We supply tools to pipe fitters who work on steel water, gas and heating lines, mostly outdoors. Our range lacks a heavy pipe wrench in the 24-inch class, and we would like a design for one.

1. It must grip and turn plain steel pipe from 1½ inch (48.3 mm outside) to 3 inch (88.9 mm outside).
2. In a trench there is little room to swing. The wrench must let go on the back stroke and bite again on the next pull without being reset.
3. The opening is set with the thumb of a gloved hand and must stay put while the tool is carried.
4. A pull of 400 N, with the hand centred about 60 mm from the tail end, must put at least 150 N m on the pipe.
5. Fitters lean on their tools. 900 N at the same place must leave no permanent set, on any pipe in the range and wherever it sits in the jaws.
6. No longer than 600 mm with the jaws shut, to fit our van drawers, and no heavier than 4 kg.
7. At least 200 mm of the handle must be comfortable and non-slip in cold and wet. The tool must hang on a 10 mm peg.
8. It will meet rain, mud and grit, and must keep working with only a brush and some oil.
9. The biting surfaces wear out. A fitter must be able to replace them with a hammer and a punch.
10. We expect to sell 20,000 a year. Factory cost should stay under 25 euros, packed.

## Design

**What the pull does to the jaws**

Two numbers fix the handle. 150 N m from 400 N needs 375 mm between pipe and hand, and the shut tool may be 600 mm long. I put the hand 340 mm behind the housing. With 1½-inch pipe the pipe's centre lies about 105 mm ahead of the housing's rear, so the lever is 445 mm and 400 N gives 178 N m. The tool is 517 mm long when shut.

The wrench has to bite by itself, so one jaw is fixed to the handle and the other is a hook that can rock. The hook behaves as a link from its teeth to the place where its shank is held. The jaw force follows from how far that line passes from the fixed jaw's contact. The smallest pipe is the worst, because the line then passes closest: 12 mm with the pipe in mid-jaw and the hook rocked fully on. The fitter's weight gives 900 N × 421 mm = 379 N m about that contact, and 379 N m / 12 mm is a little over 31 kN. With the pipe pushed deep, about 3 mm from the shank, the lever falls to some 9.4 mm and the force rises to about 40 kN. Those two cases load everything in the head.

**Letting the hook float**

One layout carries the hook in a separate frame, hinged to the handle on a cross pin. It works, but it adds a frame, a pin and bored holes, and the cost aim is tight. I let the shank pass straight through a housing that is part of the handle, with a nut behind the housing to hold it.

The nut then needs something to rock on. If it tipped about a fixed edge 12.5 mm below the shank's axis, the mid-jaw lever would stay near 9 mm and the force would reach about 41 kN instead of 31. So I mill a crown of 100 mm radius on both cheeks of the housing. At rest the nut touches 12.5 mm below the axis. Over 5 degrees the contact climbs 100 × 0.087 = 8.7 mm, so the bite starts easily and ends on the longer lever. There the nut lies flat on the face above and rocking stops. Backwards, a land on the passage roof stops the hook after 2 degrees.

Two springs hold the hook between these ends. A bowed strip under the shank pushes up with an estimated 51 N. A coil above it pushes down through a hard button: its rate is about 28 N/mm and it is compressed from 13.8 to 11 mm, so 78 N. On the back stroke the hook rocks open and the teeth skid on their 42-degree flanks; on the pull the 62-degree flanks dig in. The jaw faces spread 7.5 degrees toward the mouth at rest and still 2.5 degrees when rocked on, so the pipe enters freely.

**Setting that stays set**

The shank carries a 31 mm trapezoidal thread on its two narrow edges, and its flat sides keep it from turning in the passage. A pitch of 5.5 mm on a mean diameter of 28.75 mm gives a helix angle of 3.5 degrees, which locks with oiled steel. Twice the pitch would halve the turning, but at 7 degrees it could creep. The nut is 42 mm across and the housing rim 36 mm, so 3 mm stands out each side for the thumb.

**The hook's neck**

The neck is 16 mm thick and 29.5 mm deep, with a section modulus of about 2000 mm³ after its rounded corners. In mid-jaw the pull along the shank is 31 × cos 20° = 29 kN at 48 mm from the neck's middle: 700 MPa of bending plus 65 of tension. A 14 mm neck would put over 700 MPa even 3 mm below the surface, and over 800 with the pipe pushed deep. Fitters also pull in jerks, so 16 mm it is.

I use 42CrMo4, drop forged; 20,000 a year pays for dies. Teeth, throat and neck are induction hardened to about 56 HRC, 3 mm deep, and that skin easily carries 765 MPa, or some 875 with the pipe pushed deep. The core under it sees about 620 MPa in mid-jaw and 715 with the pipe deep. As forged it yields near 650 and would take a set, so the whole hook is hardened and tempered to 40 HRC ahead of the induction hardening. That lifts the core's yield point to about 1100 MPa, at the price of a further heat treatment.

**Handle, heel and grip**

A forged steel handle would need its long passage machined. Ductile iron, sand cast with one core, leaves the passage, spring pocket and nut gap finished from the mould, and only the heel seat, slot, pin hole and crown are cut. The 4 kg limit leaves room for iron, so I need not pay for aluminium. In return the casting wants draft, rounded edges and a loose passage: 17.5 mm for a 16 mm shank, which also lets grit through. The beam is an I-section with a 5 mm web. Where it steps down under the grip, 900 N × 187 mm over about 1.85 cm³ gives 90 MPa, well within the iron: even the softest standard grade yields at about 220 MPa.

Teeth cut into the iron would be cheap but could not be replaced. The heel jaw is therefore a separate forging of the hook's steel. It lies on the milled seat with a tongue in a slot, held by a bought 5 × 28 slotted spring pin (ISO 8752). The tongue's curved end bears on the end of the slot after 0.05 mm, so the pin carries little of the thrust.

The nut is turned from C45 bar and hardened, the strip spring blanked and bent, the coil wound, and the button cold headed and case hardened. A dipped grip needs no mould but leaves a thin coat; I mould 2.5 mm of TPE over the coated handle. It passes through the hanging slot, which keys it.

**Putting it together**

Coat the handle and mould the grip on it. Lay the heel jaw on its seat and drive the pin. Clip the strip spring over the passage floor, press the button into the coil, and push both up into the tapered pocket, where they stay. Hold the nut behind the housing, push in the shank and turn the nut to draw it in.

**Check against the ten needs**

1. Span met, bite to be tested. With the hook rocked fully on, 3-inch pipe meets the shank before it reaches mid-jaw, and bears on the heel jaw at most about 14 mm from its mouth end. There it takes about 88 mm of the 94 mm travel. About three turns are then in the nut, most of them on the tapered lead, but even the 40 kN of small pipe would put only about 110 MPa of shear on their roots (3 × 2 × 16 × 3.7 mm²). Nothing stops the hook from being wound right out.
2. To be tested. The hook rocks 7 degrees in all. At one end of the swing the coil may press with as little as 6 N.
3. The 3.5-degree helix locks against a push on the hook. Thumb effort, estimated at 7 N, is to be tested, and so is whether shaking can turn the loose nut.
4. Met: 178 N m on the smallest pipe.
5. The hook holds by calculation; the iron crown will probably bruise. With the hook rocked on, nut and housing share about 190 mm², so 40 kN means some 210 MPa even if evenly spread, and it bears mostly on the lower edge, where only about 2 mm of each cheek touches. A broader nut on a broader rim, or a steel facing on the crown, must be worked out before release, then tested. The hook's core is worst off with 1½-inch pipe pushed deep, where it sees about 715 MPa against 1100 and has 35 percent in hand. The wrench is not rated for a pipe slipped over its handle.
6. Met: 517 mm, and an estimated 3 to 3.3 kg.
7. Length met: 256 mm covered. Hold in the wet is to be tested. The slot is 33 × 13 mm at its narrowest, so the peg fits.
8. To be tested. The loose passage, half a millimetre of thread play, powder coat and phosphate with oil serve it. The price is some side wobble of the hook.
9. Met: the pin drives out and the hook unscrews.
10. Not costed. The cored passage, the iron and the missing hinge frame serve it.

design.py (build123d, millimetres) builds the pieces and their assembly, and ends with product, the parts list, where each made piece names the folder of its shop programs. Its other words: bodies: what moves as one, the first standing still; joins: how the copies of a body hold; joints: a tree, each at 0 in the pose drawn; flexible: thin and springy; stops: copies that meet at the end of a range; couples: gears, screws, belts and cables; springs: their two ends; order: each copy with the way it comes from, and how far; show: about six seconds of the product at work; stands: false if it is held, hung or bolted down; comes_out: pulls right out; bends: pressed aside as the other moves; yearly: how many are made in a year; spec: the ratings, loads, sizes and flows of such a product.

FILE: design.py
"""Straight pipe wrench, 24-inch size. Handle, grip and jaws are drawn lying flat: side view in XY, parting at z = 0."""
from functools import cache
from math import radians, tan

from build123d import *


CAST_DRAFT, CORE_DRAFT, FORGE_DRAFT = 1.5, 1, 5

# Handle: x = 0 is the rear of the housing, y = 0 the middle of the beam. Outlines are (x, y, corner radius).
TAIL_X, TAIL_R, WAIST_X, WAIST_H = 384.5, 16, 265, 14
NUT_GAP, NUT_FLOOR, LUG_TOP, BROW, CROWN = 30, 19, 42.5, 63, (-34, 81.5)
HOUSING_T, RIM_T, BEAM_T, CORE_T, TAIL_T, WEB_T = 28, 36, 19.5, 16, 13, 5  # thicknesses
CROWN_R, EDGE_R, RECESS_R, WEB_R, FACE_STOCK = 7, 2.5, 2, 4, 2.5
# The grip is moulded, not dipped: the beam steps down under it to leave an even wall
GRIP_X, GRIP_WALL, STEP_X, BEAM_H, CORE_H = 147, 2.5, 153, 16.5, 14.7
TAIL = [(WAIST_X, -WAIST_H, 2000), (TAIL_X, -TAIL_R, 0), (TAIL_X + TAIL_R, 0), (TAIL_X, TAIL_R, 0), (WAIST_X, WAIST_H, 2000)]
SIDE = [(-67.5, -26.4, 0), (-42, -22.8, 100), (14, -20, 500), (66, -18.4, 500), (GRIP_X + 1, -BEAM_H, 6), (STEP_X, -CORE_H, 6), *TAIL,
        (STEP_X, CORE_H, 6), (GRIP_X + 1, BEAM_H, 6), (100, BEAM_H, 500), (56, 18, 18), (39, LUG_TOP, 6), (NUT_GAP, LUG_TOP, 3),
        (NUT_GAP, NUT_FLOOR, 1.5), (-2.5, NUT_FLOOR, 1.5), (FACE_STOCK, 31.5, 10), (FACE_STOCK, BROW, 0), CROWN, (-67, 67, 0),
        (-74.5, 23, 20)]
# Half the thickness along the handle: housing, rim next to the nut, tapering beam, tail under the grip.
TAIL_PLAN = [(STEP_X, CORE_T / 2, 6), (410, TAIL_T / 2, 0)]
PLAN = [(-80, HOUSING_T / 2, 0), (-16, HOUSING_T / 2, 10), (-7, RIM_T / 2, 9), (34, RIM_T / 2, 60),
        (115, BEAM_T / 2, 400), (GRIP_X + 1, BEAM_T / 2, 6), *TAIL_PLAN]
RECESS_X, WEB_X, RECESS_H, WEB_H = -53, -17.5, 30, 14.5  # where rim and floor of the recess begin, and their heights
HANG_X, HANG_L, HANG_H, HANG_DRAFT = 372, 33, 13, 15  # two bare lands in the slot centre the tail in the grip's mould

# Thread: trapezoidal, single start, right hand.
THREAD_D, PITCH, THREAD_DEPTH, THREAD_ANGLE = 31, 5.5, 2.25, 50
THREAD_X = -5  # the groove begins here, on the far flat of the shank, just ahead of the nut with the jaws shut
ROOT_W, ROOT_R, NUT_ROOT_W, THREAD_PLAY = 1.8, 0.5, 1.85, 0.25  # the groove's floor and corners, the nut's floor, the radial play
ROOT_D = THREAD_D - 2 * THREAD_DEPTH

# Teeth: a long flank that skids and a steep one that bites.
LONG_FLANK, STEEP_FLANK = 42, 62
JAW_W = HOUSING_T

# Hook jaw: x along the shank, from the front face of the nut.
NUT_AT, TILT = (1.4, 43), 4  # that face's middle in the handle, and the shank's slant, at rest
SHANK_T, SHANK_STOCK, SHANK_R = 16, 1.5, 4.5
SHANK_END, SHANK_END_R, LEAD_X, LEAD_DROP = 115, 15, 95, 1.5  # from LEAD_X to the end the crests fall by LEAD_DROP, to start the nut
PANEL_X, PANEL_H, PANEL_DEPTH, PANEL_SLOPE = (-48, 106.5), 15.5, 4, 30
NECK_X, NECK_TOP, NECK_BOTTOM = -90, 15, -14.5
RUN_OUT, FULL_X = -68, -56  # the turned edges run out into the full neck between these
# The head swells from the outline of its back to a flat pad along the teeth; the mouth is left open, with stock for them.
BACK = [(-72, 15.6, 12), (-117, 15.6, 29), (-112.5, -43, 70), (-93, -74.7, 9), (-74, -74.7, 3)]
PAD = [(-83, -2, 6.5), (-97.5, -2, 6.5), (-96.5, -43, 70), (-95, -74.7, 11), (-78, -74.7, 3)]
SWELL = [(0, 0), (3, 0.015), (5.5, 0.07), (7.5, 0.2), (9, 0.42), (10.5, 0.72), (12, 0.92), (JAW_W / 2, 1)]  # height, share of the way
MOUTH = [(-78.5, -80, 0), (-82, -29, 3), (-86, -26, 3), (-86, NECK_BOTTOM, 9), (-40, NECK_BOTTOM, 0), (-40, -80, 0)]
HOOK_TEETH = (Location((-84.6, -25.5), 180 + TILT), 3.9, 13)  # first tip, pitch, gaps

# Heel jaw: origin at the mouth end of its seat, teeth toward -x.
SEAT_AT, SEAT_ANGLE = (-66, -26), 7.5
HEEL_L, HEEL_H, HEEL_STOCK = 47, 12, 1.2
HEEL_TEETH = (Location((-HEEL_H, 0.3)), 4.4, 11)
SLOT_END, SLOT_R, SLOT_W = (-6.5, 13), 20, 10  # the slot ends in an arc about SLOT_END, which takes the heel's thrust
TONGUE_R, TONGUE_W, TONGUE_H = SLOT_R - 0.05, SLOT_W - 0.1, 12  # the pin grips the tongue, and gives until the arc bears
PIN_AT = (6, 14.5)
SPRING_PIN_D = 5  # ISO 8752; nominal diameter: that of the drilled hole
SPRING_PIN_L = 28
SPRING_PIN_WALL = 1
SPRING_PIN_CHAMFER = 1
SPRING_PIN_SLOT = 0.6

# Nut: two knurled bands with a cove between them; the knurl is rolled on the lathe.
NUT_D, NUT_L, NUT_CHAMFER = 42, 26, 1
NUT_BORE = ROOT_D + 2 * THREAD_PLAY
SINK_W, SINK_DEPTH = 2.5, 1.5  # countersink at both ends, to below the thread's root
COVE_R, COVE_DEPTH = 5, 0.7

# The hook floats: the nut rolls on a crown milled on both cheeks of the housing. As the hook rocks on, the contact climbs toward
# the shank's axis, so the bite starts easily and ends on a long lever; then the nut lies flat on the face above
ROCK_BACK, ROCK_ON = 2, 5
ROCKER_R, ROCKER_DROP, ROCKER_CORNER = 100, 12.5, 7.14  # the crown's radius, its contact at rest below the axis, the cutter's run-out
ROCKER_GAP = ROCKER_R * radians(ROCK_BACK) * radians(ROCK_ON) / 2  # the nut's lift at rest, if it touches at both ends of the swing
PIVOT_DROP = ROCKER_DROP - ROCKER_R * radians(ROCK_ON - ROCK_BACK) / 2
SHUT, TRAVEL = 2.3, 94

# Leaf spring: a bow under the shank, whose turned-down ends clip over the floor of the passage
LEAF_T, LEAF_W, LEAF_R, LEAF_CORNER = 0.91, 15, 3.7, 1.5
LEAF_X, LEAF_SPAN, LEAF_KNEE = -6, 60, 31  # its rear foot on the hook, and from there to the front foot and to the knee
LEAF_LEG, LEAF_HOOK, LEAF_PRELOAD = 4, 10, 6  # the legs' depth and inward lean; the knee is bent so many degrees further: 51 N
LEAF_WAIST, LEAF_WAIST_X, LEAF_WAIST_R = 5, 10, 6  # each arm tapers from the knee to a waist, this far from its foot, and so bends evenly
LEAF_LAND = 2  # the leaf keeps its full width this far from knee and feet
LEAF_RISE = LEAF_KNEE * tan(radians(ROCK_ON))

# Coil spring: it presses a hard button on the shank behind the knee, with 78 N, and wedges in the taper of its pocket
COIL_X, COIL_D, COIL_WIRE, COIL_TURNS, COIL_FITTED, COIL_FREE = -26, 10, 1.5, 3, 11, 13.8
COIL_PINCH = 0.2  # the pocket's floor is so much narrower than the coil, which stays there when the hook is out
BUTTON_D, BUTTON_H, BUTTON_FLAT, BUTTON_SLOPE = 13, 3, 5, 30  # the flat bridges a groove of the thread
STEM_D, STEM_L = COIL_D - 2 * COIL_WIRE + 0.2, 2.5

# Cored passage
PASSAGE_W, CORE_R, POCKET_TAPER, PRINT_X, LUG_END = SHANK_T + 1.5, 2, 8, -100, 64
LIP_X, NICHE_X, NICHE_H, ROOF_PLAY = -65, (COIL_X - 11, COIL_X + 9), 4.5, 0.8  # the roof from its lip to the button's niche stops the back swing
TROUGH_Y, FLOOR_DROP = 16.5, 0.28  # the trough clears the nut; the leaf's edges stand on the floor's corner radii

SEAT = Location(SEAT_AT, SEAT_ANGLE)
REST = Location(NUT_AT, -TILT)
ROCKER = REST * Pos(-ROCKER_R - ROCKER_GAP, -ROCKER_DROP)
FLOOR = REST * Location((LEAF_X, -THREAD_D / 2 - LEAF_T - LEAF_R), ROCK_ON)
ALONG_SHANK = Rot(0, 90, 0)


def outline(points):
    """A face through points: (x, y, r) is a corner rounded by r, (x, y) lies on an arc between its neighbours."""
    with BuildSketch() as sketch:
        with BuildLine():
            for a, b, c in zip(points, points[1:] + points[:1], points[2:] + points[:2]):
                if len(b) == 2:
                    ThreePointArc(a[:2], b, c[:2])
                elif len(a) == 3:
                    Line(a[:2], b[:2])
        make_face()
        for x, y, r in (p for p in points if len(p) == 3 and p[2]):
            fillet(sketch.vertices().sort_by_distance((x, y, 0))[0], r)
    return sketch.face()


def oblong(x0, x1, height, z=0):
    """A round-ended face from x0 to x1, at height z."""
    with BuildSketch(Plane.XY.offset(z)) as sketch:
        with Locations(((x0 + x1) / 2, 0)):
            SlotOverall(x1 - x0, height)
    return sketch.sketch.face()


def creases(part, above=0.01):
    """The sharp edges of a half whose middles lie higher than above, but for those where the grip ends."""
    faces = {}
    for face in part.faces():
        for edge in face.edges():
            if (edge @ 0.5).Z > above and abs((edge @ 0.5).X - GRIP_X) > 0.01:
                faces.setdefault(edge, []).append(face)
    return [e for e, f in faces.items() if f[0].normal_at(e @ 0.5).get_angle(f[-1].normal_at(e @ 0.5)) > 10]


def slab(face, height, taper, r):
    """A face raised by height (sunk, if negative), with draft and with its far edge rounded."""
    with BuildPart() as part:
        extrude(face, abs(height), taper=taper)
        fillet(part.faces().sort_by(Axis.Z)[-1].edges(), r)
        if height < 0:
            mirror(about=Plane(face), mode=Mode.REPLACE)
    return part.part


def beam(side, plan, skin=0):
    """The I-beam within a side outline and a plan; with skin, the outside of a coat of that thickness on its tail."""
    plan = [(x, z + skin, r) for x, z, r in plan] + [(plan[-1][0], -1, 0), (plan[0][0], -1, 0)]
    end, slope = HANG_X + HANG_L / 2 + 4.5 - skin, (RECESS_H - WEB_H) / 2
    with BuildPart() as half:
        extrude(side, RIM_T, taper=CAST_DRAFT)
        extrude(Plane.XZ * outline(plan), 100, both=True, mode=Mode.INTERSECT)
        if skin:
            split(bisect_by=Plane.YZ.offset(GRIP_X))
        else:
            fillet([e for e in creases(half.part, HOUSING_T / 2 - 1) if e.center().Y > BROW], CROWN_R)
        fillet(creases(half.part), EDGE_R + skin)
        loft([oblong(WEB_X, end, WEB_H - skin, WEB_T / 2 + skin),
              oblong(RECESS_X, end + slope, RECESS_H - skin, RIM_T / 2 + 0.5 + skin)], mode=Mode.SUBTRACT)
        fillet(creases(half.part, WEB_T / 2 + skin + 1), RECESS_R + skin / 2)
        fillet(creases(half.part), WEB_R - skin)
        extrude(oblong(HANG_X - HANG_L / 2, HANG_X + HANG_L / 2, HANG_H), RIM_T, taper=-HANG_DRAFT, mode=Mode.SUBTRACT)
        if not skin:
            with BuildSketch(), Locations((HANG_X, 0)), GridLocations(HANG_L - HANG_H, 0, 2, 1):
                Circle(HANG_H / 2 + GRIP_WALL)
            extrude(amount=RIM_T, taper=-HANG_DRAFT, mode=Mode.SUBTRACT)
        mirror(about=Plane.XY)
    return half.part


@cache
def handle_casting():
    """The outside of the casting, with stock on the heel seat and on the face for the nut."""
    return beam(outline(SIDE), PLAN)


def bow(rise, r):
    """The side view of the floor (no rise) or of the leaf on it, at r from the centres of its bends."""
    depth = 4 * LEAF_LEG
    lean = depth * tan(radians(LEAF_HOOK))
    knee = [(-LEAF_KNEE, rise, 0)] if rise else []
    return offset(outline([(0, 0, 0), *knee, (-LEAF_SPAN, 0, 0), (lean - LEAF_SPAN, -depth, 0), (-lean, -depth, 0)]), r).face()


def handle_core():
    """The sand core: passage, floor, trough, gap between the lugs and spring pocket, with a print at each end."""
    back = REST * Pos(0, -PIVOT_DROP) * Rot(0, 0, -ROCK_BACK) * Pos(0, PIVOT_DROP + THREAD_D / 2)
    roof = [(0, ROOF_PLAY, 0), (NICHE_X[1], ROOF_PLAY, 1), (NICHE_X[1], NICHE_H, 2.5), (NICHE_X[0], NICHE_H, 2.5), (NICHE_X[0], 0, 1),
            (LIP_X, 0, 2), (LIP_X, 10, 2.5), (PRINT_X, 10, 0)]
    roof = [(*tuple((back * Pos(x, y)).position)[:2], r) for x, y, r in roof]
    side = outline([(PRINT_X, TROUGH_Y, 0), (NUT_GAP, TROUGH_Y, 50), (LUG_END, NUT_FLOOR, 0), (LUG_END, roof[0][1], 0), *roof])
    side = (side - FLOOR * bow(0, LEAF_R - FLOOR_DROP)).face()
    with BuildPart() as core:
        add(slab(side, PASSAGE_W / 2, CORE_DRAFT, CORE_R))
        mirror(about=Plane.XY)
        with BuildSketch(REST * Pos(COIL_X, THREAD_D / 2 + BUTTON_H + COIL_FITTED) * Rot(90, 0, 0)):
            Circle((COIL_D - COIL_PINCH) / 2)
        extrude(amount=COIL_FITTED, taper=-POCKET_TAPER)
    return core.part


def slot_side(r):
    """The side view of the heel's slot or tongue: it runs out at the mouth and ends in an arc of radius r."""
    x, y = SLOT_END
    return outline([(x - r, -r, 0), (x + r, -r, 0), (x + r, y, 0), (x, y + r), (x - r, y, 0)])


def make_handle():
    with BuildLine() as rocker:
        crown = CenterArc((0, 0), ROCKER_R + ROCKER_CORNER, -ROCK_BACK, ROCK_BACK + ROCK_ON)
        PolarLine(crown @ 1, NUT_D, 90 + ROCK_ON)
    with BuildPart() as handle:
        add(handle_casting())
        add(handle_core(), mode=Mode.SUBTRACT)
        split(bisect_by=Plane(SEAT * Rot(0, 90, 0)))
        extrude(ROCKER * Face(rocker.wire().offset_2d(ROCKER_CORNER)), RIM_T, both=True, mode=Mode.SUBTRACT)
        extrude(SEAT * slot_side(SLOT_R), SLOT_W / 2, both=True, mode=Mode.SUBTRACT)
        with Locations(SEAT * Pos(*PIN_AT)):
            Hole(SPRING_PIN_D / 2, RIM_T)
    return handle.part


def grip_skin():
    """The outside of the grip, filled."""
    x = GRIP_X - 10
    side = outline([(x, -CORE_H, 0), *TAIL, (x, CORE_H, 0)])
    return beam(offset(side, GRIP_WALL), [(x, CORE_T / 2, 0), TAIL_PLAN[-1]], GRIP_WALL)


def make_grip():
    skin = grip_skin()
    with BuildPart() as grip:
        add(skin)
        add(handle_casting(), mode=Mode.SUBTRACT)
    return grip.part


def thread_grooves(r_floor, r_open, floor_w, start, stop, corner_r=0):
    """One groove a turn about Z, from start to stop: floor_w wide at r_floor, widening toward r_open."""
    open_w = floor_w + 2 * abs(r_open - r_floor) * tan(radians(THREAD_ANGLE / 2))
    with BuildPart() as turn:
        with BuildLine():
            Helix(PITCH, PITCH, r_floor)
        with BuildSketch(Plane.XZ):
            add(outline([(r_floor, -floor_w / 2, corner_r), (r_open, -open_w / 2, 0), (r_open, open_w / 2, 0), (r_floor, floor_w / 2, corner_r)]))
        sweep(is_frenet=True)
    return [Pos(0, 0, start + k * PITCH) * turn.part for k in range(int((stop - start) / PITCH) + 1)]


def tooth_roots(pitch, gaps):
    """The root of each gap, for tips that lie along +Y with the metal toward +x."""
    run = 1 / tan(radians(LONG_FLANK))
    depth = pitch / (run + 1 / tan(radians(STEEP_FLANK)))
    return [Vector(depth, k * pitch + depth * run) for k in range(gaps)]


def tooth_gaps(place, pitch, gaps):
    """All that the cutter takes from a jaw's face."""
    roots = tooth_roots(pitch, gaps)
    saw = [p for k, root in enumerate(roots) for p in (Vector(0, k * pitch), root)]
    first, last = Vector(0, -10).rotate(Axis.Z, -LONG_FLANK), roots[-1] + Vector(0, 10).rotate(Axis.Z, STEEP_FLANK)
    return place * outline([(p.X, p.Y, 0) for p in (first, *saw[1:], last)])


def head_level(z, share):
    """The outline of the hook's head at height z, on the way from its back to its pad."""
    corners = [tuple(b + share * (p - b) for b, p in zip(back, pad)) for back, pad in zip(BACK, PAD)]
    return Pos(0, 0, z) * offset(outline(corners), -z * tan(radians(FORGE_DRAFT)))


def hook_forging():
    """The hook as forged, with stock on the teeth and on the edges of the shank."""
    h = THREAD_D / 2 + SHANK_STOCK
    levels = [head_level(*row) for row in SWELL]
    shank = outline([(NECK_X, NECK_BOTTOM, 6), (RUN_OUT, NECK_BOTTOM, 30), (FULL_X, -h, 30), (SHANK_END, -h, SHANK_END_R),
                     (SHANK_END, h, SHANK_END_R), (FULL_X, h, 30), (RUN_OUT, NECK_TOP, 30), (NECK_X, NECK_TOP, 8)])
    with BuildPart() as mouth:
        extrude(outline(MOUTH), JAW_W / 2 + 1)
        draft(mouth.faces().sort_by(Axis.Z)[1:-1], Plane.XY, -FORGE_DRAFT)
    with BuildPart() as half:
        loft(levels)
        add(mouth.part, mode=Mode.SUBTRACT)
        add(slab(shank, SHANK_T / 2, FORGE_DRAFT, SHANK_R))
        add(slab(oblong(*PANEL_X, PANEL_H, SHANK_T / 2), -PANEL_DEPTH, PANEL_SLOPE, PANEL_DEPTH), mode=Mode.SUBTRACT)
        mirror(about=Plane.XY)
    return half.part


def make_hook_jaw():
    forging, r = hook_forging(), THREAD_D / 2
    grooves = thread_grooves(ROOT_D / 2, THREAD_D / 2 + 0.3, ROOT_W, THREAD_X, SHANK_END, ROOT_R)
    with BuildPart() as hook:
        add(forging)
        extrude(tooth_gaps(*HOOK_TEETH), JAW_W, both=True, mode=Mode.SUBTRACT)
        with BuildSketch():
            Polygon((RUN_OUT, r), (LEAD_X, r), (SHANK_END, r - LEAD_DROP), (SHANK_END, 2 * r), (RUN_OUT, 2 * r), align=None)
        revolve(axis=Axis.X, mode=Mode.SUBTRACT)
        add([ALONG_SHANK * groove for groove in grooves], mode=Mode.SUBTRACT)
    return hook.part


def heel_forging():
    """The heel jaw as forged, with stock on teeth, seat and tongue. Its mouth end lies level with the handle's edge."""
    stock = HEEL_STOCK + JAW_W / 2 * tan(radians(FORGE_DRAFT))
    x0, x1, rise = -HEEL_H - stock, stock, -tan(radians(SEAT_ANGLE))
    end = SLOT_END[1] + SLOT_R + HEEL_STOCK
    block = [(x0, x0 * rise, 2), (x1, x1 * rise, 2), (x1, HEEL_L, 2), (x0, HEEL_L, 2)]
    tongue = [(-2, 1.5, 0), (TONGUE_H, 1.5, 4), (TONGUE_H, end, 4), (-2, end, 0)]
    with BuildPart() as half:
        extrude(outline(block), JAW_W / 2, taper=FORGE_DRAFT)
        extrude(outline(tongue), TONGUE_W / 2 + HEEL_STOCK, taper=FORGE_DRAFT)
        fillet(half.faces().filter_by(Axis.Z).sort_by(Axis.Z)[1].edges().sort_by(Axis.X)[0], EDGE_R)
        mirror(about=Plane.XY)
    return half.part


def make_heel_jaw():
    with BuildPart() as chips:
        Box(2 * TONGUE_H, 3 * HEEL_L, 2 * JAW_W, align=(Align.MIN, Align.CENTER, Align.CENTER))
        extrude(slot_side(TONGUE_R), TONGUE_W / 2, both=True, mode=Mode.SUBTRACT)
    with BuildPart() as heel:
        add(heel_forging())
        add(chips.part, mode=Mode.SUBTRACT)
        extrude(tooth_gaps(*HEEL_TEETH), JAW_W, both=True, mode=Mode.SUBTRACT)
        with Locations(PIN_AT):
            Hole(SPRING_PIN_D / 2, JAW_W)
    return heel.part


def make_spring_pin_pin():
    with BuildPart() as pin:
        with Locations((0, 0, -SPRING_PIN_L / 2)):
            Cylinder(SPRING_PIN_D / 2, SPRING_PIN_L)
            chamfer(pin.edges().filter_by(GeomType.CIRCLE), SPRING_PIN_CHAMFER, 0.5 * SPRING_PIN_WALL)
            Cylinder(SPRING_PIN_D / 2 - SPRING_PIN_WALL, SPRING_PIN_L, mode=Mode.SUBTRACT)
        with Locations((0, -SPRING_PIN_D / 2, -SPRING_PIN_L / 2)):
            Box(SPRING_PIN_SLOT, SPRING_PIN_D, SPRING_PIN_L, mode=Mode.SUBTRACT)
    return pin.part


def make_nut():
    grooves = thread_grooves(THREAD_D / 2 + THREAD_PLAY, NUT_BORE / 2 - 0.3, NUT_ROOT_W, THREAD_X - PITCH / 2, NUT_L + PITCH / 2)
    with BuildPart() as nut:
        with BuildSketch(Plane.XZ) as section:
            with Locations((NUT_BORE / 2, 0)):
                Rectangle((NUT_D - NUT_BORE) / 2, NUT_L, align=Align.MIN)
            chamfer(section.vertices().group_by(Axis.X)[-1], NUT_CHAMFER)
            chamfer(section.vertices().group_by(Axis.X)[0], SINK_DEPTH, SINK_W, reference=section.edges().sort_by(Axis.X)[0])
            with Locations((NUT_D / 2 - COVE_DEPTH + COVE_R, NUT_L / 2)):
                Circle(COVE_R, mode=Mode.SUBTRACT)
        revolve(axis=Axis.Z)
        add(grooves, mode=Mode.SUBTRACT)
    return nut.part


def leaf_plan(x0, x1, shift=0):
    """The leaf seen from above, from x0 to x1, as (x, y, corner radius); shift moves its waists along."""
    full, waist = (LEAF_W / 2, LEAF_CORNER), (LEAF_WAIST / 2, LEAF_WAIST_R)
    arms = [(LEAF_LAND - LEAF_SPAN, full), (LEAF_WAIST_X - LEAF_SPAN, waist), (-LEAF_KNEE - LEAF_LAND, full),
            (LEAF_LAND - LEAF_KNEE, full), (-LEAF_WAIST_X, waist), (-LEAF_LAND, full)]
    edge = [(x0, *full), *[(x + shift, *side) for x, side in arms], (x1, *full)]
    return [(x, -y, r) for x, y, r in edge] + edge[::-1]


def make_leaf_spring():
    """Drawn in side view, about the centre of its rear bend."""
    under, over = bow(LEAF_RISE, LEAF_R), bow(LEAF_RISE, LEAF_R + LEAF_T)
    plan = Plane.XZ * outline(leaf_plan(-LEAF_SPAN - LEAF_W, LEAF_W))
    with BuildPart() as spring:
        extrude(plan, LEAF_W, both=True)
        extrude(over, LEAF_W, both=True, mode=Mode.INTERSECT)
        extrude(under, LEAF_W, both=True, mode=Mode.SUBTRACT)
        split(bisect_by=Plane.ZX.offset(-LEAF_LEG))
        fillet(spring.edges().group_by(Axis.Y)[0].filter_by(Axis.X), LEAF_CORNER)
    return spring.part


def button_profile():
    """Half the section, as (r, z, corner radius); z = 0 rides on the shank."""
    cone = (BUTTON_D - BUTTON_FLAT) / 2 * tan(radians(BUTTON_SLOPE))
    top = BUTTON_H + STEM_L
    return [(0, 0, 0), (BUTTON_FLAT / 2, 0, 2), (BUTTON_D / 2, cone, 0.3), (BUTTON_D / 2, BUTTON_H, 0.3), (STEM_D / 2, BUTTON_H, 0),
            (STEM_D / 2, top, 0.5), (0, top, 0)]

def make_spring_button():
    with BuildPart() as button:
        with BuildSketch(Plane.XZ):
            add(outline(button_profile()))
        revolve(axis=Axis.Z)
    return button.part

def make_coil_spring():
    with BuildPart() as coil:
        with BuildSketch():
            Circle(COIL_D / 2)
            Circle(COIL_D / 2 - COIL_WIRE, mode=Mode.SUBTRACT)
        extrude(amount=COIL_FITTED)
    return coil.part


UPRIGHT = Pos(0, 0, -SEAT_AT[1]) * Rot(90, 0, 0)
HEEL = UPRIGHT * SEAT
HOOK = UPRIGHT * REST
BUTTON = HOOK * Pos(COIL_X, THREAD_D / 2) * Rot(-90, 0, 0)
COIL = BUTTON * Pos(0, 0, BUTTON_H)

if __name__ == "__main__":
    assembly = Compound(children=[
        UPRIGHT * make_handle(),  # Handle-1
        UPRIGHT * make_grip(),  # Grip-1
        HEEL * make_heel_jaw(),  # Heel jaw-1
        HEEL * Pos(*PIN_AT, SPRING_PIN_L / 2) * make_spring_pin_pin(),  # Heel pin-1
        HOOK * make_hook_jaw(),  # Hook jaw-1
        HOOK * ALONG_SHANK * make_nut(),  # Adjusting nut-1
        UPRIGHT * FLOOR * make_leaf_spring(),  # Leaf spring-1
        BUTTON * make_spring_button(),  # Spring button-1
        COIL * make_coil_spring(),  # Coil spring-1
    ])


def at(place, *point):
    return list((place * Pos(*point)).position)


def way(place, *direction):
    return list((place * Pos(*direction)).position - place.position)


OPEN = 12 * 360  # degrees of the nut that open the jaws past 2-inch pipe
# A fitter's weight on the grip, 380 N m, with 1.5-inch pipe (the least that this size is meant for) in the middle of the heel jaw.
# The hook is a link from its teeth to the nut's contact: rocked on, it pulls at 20 degrees to the shank, on a lever of 12.
HAND, BITE = 900, 31000
LINK = Vector(way(HOOK * Rot(0, 0, 20), 1, 0))
ON_HEEL = BITE * LINK + Vector(0, 0, HAND)
product = {
    "name": "Pipe wrench, 24 inch",
    "yearly": 20000,
    "pieces": {
        "Handle": {"folder": "handle", "material": "ductile iron", "finish": "#d49c10 paint"},  # powder coat
        "Grip": {"folder": "grip", "material": "TPE", "finish": "#242426 plastic"},
        "Hook jaw": {"folder": "hook_jaw", "material": "alloy steel 42CrMo4", "finish": "#6b655c steel"},  # phosphated and oiled
        "Heel jaw": {"folder": "heel_jaw", "material": "alloy steel 42CrMo4", "finish": "polished steel"},
        "Adjusting nut": {"folder": "nut", "material": "steel C45", "finish": "#6b655c steel"},  # phosphated and oiled
        "Leaf spring": {"folder": "leaf_spring", "material": "spring steel", "finish": "blackened steel", "flexible": True},
        "Spring button": {"folder": "button", "material": "cold-heading steel C10C", "finish": "blackened steel"},
        "Coil spring": {"folder": "coil_spring", "material": "spring steel", "finish": "blackened steel"},
        "Heel pin": {"bought": "slotted spring pin ISO 8752 5 x 28, heavy duty, 17.54 kN", "material": "spring steel",
                     "finish": "blackened steel", "grams": 2.6},
    },
    "bodies": {"handle": ["Handle-1"], "guide": ["Spring button-1", "Coil spring-1"], "hook": ["Hook jaw-1"], "nut": ["Adjusting nut-1"]},
    "joins": [["Grip-1", "Handle-1", "overmould"], ["Heel pin-1", "Handle-1", "press"], ["Heel pin-1", "Heel jaw-1", "press"],
              ["Leaf spring-1", "Handle-1", "snap"], ["Spring button-1", "Coil spring-1", "press"]],
    "joints": [
        {"name": "rock", "type": "hinge", "on": "handle", "moves": "guide", "at": at(HOOK, 0, -PIVOT_DROP), "axis": [0, -1, 0],
         "range": [-ROCK_BACK, ROCK_ON]},
        # The nut rides on the thread of the shank, with about half a turn of end play between housing and lugs
        {"name": "nut", "type": "hinge", "on": "guide", "moves": "nut", "at": at(HOOK, 0, 0), "axis": way(HOOK, 1, 0),
         "range": [-SHUT * 360 / PITCH, TRAVEL * 360 / PITCH]},
        # The sides of the passage guide the shank; turned on past this range, the nut lets it out
        {"name": "jaw", "type": "slide", "on": "guide", "moves": "hook", "at": at(HOOK, 0, 0), "axis": way(HOOK, -1, 0),
         "range": [-SHUT, TRAVEL], "comes_out": True},
    ],
    "couples": [{"follows": "jaw", "drive": "nut", "ratio": PITCH / 360, "between": ["Hook jaw-1", "Adjusting nut-1"]}],
    "stops": [{"joint": "jaw", "at": -SHUT, "between": ["Hook jaw-1", "Heel jaw-1"]},
              {"joint": "rock", "at": ROCK_ON, "between": ["Adjusting nut-1", "Handle-1"]},
              {"joint": "rock", "at": -ROCK_BACK, "between": ["Hook jaw-1", "Handle-1"]}],
    "bends": [["Leaf spring-1", "Hook jaw-1"]],
    "springs": [{"copy": "Coil spring-1", "from": ["guide", at(COIL, 0, 0, 0)], "to": ["handle", at(COIL, 0, 0, COIL_FITTED)]}],
    "order": [
        {"put": ["Handle-1"]},
        {"put": ["Grip-1"], "from": [1, 0, 0], "travel": 270},  # formed on the handle, not pushed on
        {"put": ["Heel jaw-1"], "from": way(HEEL, -1, 0), "travel": 25},
        {"put": ["Heel pin-1"], "from": [0, -1, 0], "travel": SPRING_PIN_L + 5},
        {"put": ["Leaf spring-1"], "path": [[0, 0, 10], [-85, 0, 0]]},
        {"group": "plunger", "steps": [{"put": ["Spring button-1"]}, {"put": ["Coil spring-1"], "from": way(HOOK, 0, 1), "travel": 10}]},
        {"put": ["@plunger"], "path": [way(HOOK, 0, -20), way(HOOK, -70, 0)]},
        {"put": ["Adjusting nut-1"], "from": way(HOOK, 0, 1), "travel": 55},
        {"put": ["Hook jaw-1"], "from": way(HOOK, -1, 0), "travel": 200},  # the nut is turned to draw it in
    ],
    "show": [{"move": {"nut": OPEN}, "seconds": 2.5}, {"move": {"rock": -ROCK_BACK}, "seconds": 0.5}, {"move": {"rock": ROCK_ON}, "seconds": 0.7},
             {"move": {"rock": 0}, "seconds": 0.5}, {"move": {"nut": 0}, "seconds": 2}],
    "stands": False,
    "spec": {
        "size": [520, NUT_D, 108], "grams": 3000,
        "work": [{"drive": "nut", "by": "finger", "out": "jaw", "travel": TRAVEL}],
        "loads": [{"on": "Handle-1", "newtons": HAND, "way": [0, 0, -1], "at": at(UPRIGHT, 340, 0)},
                  {"on": "Hook jaw-1", "newtons": BITE, "way": list(-LINK), "at": at(HOOK * HOOK_TEETH[0], 0, 25)},
                  {"on": "Heel jaw-1", "newtons": ON_HEEL.length, "way": list(ON_HEEL.normalized()), "at": at(HEEL, -HEEL_H, HEEL_L / 2)}],
    },
}
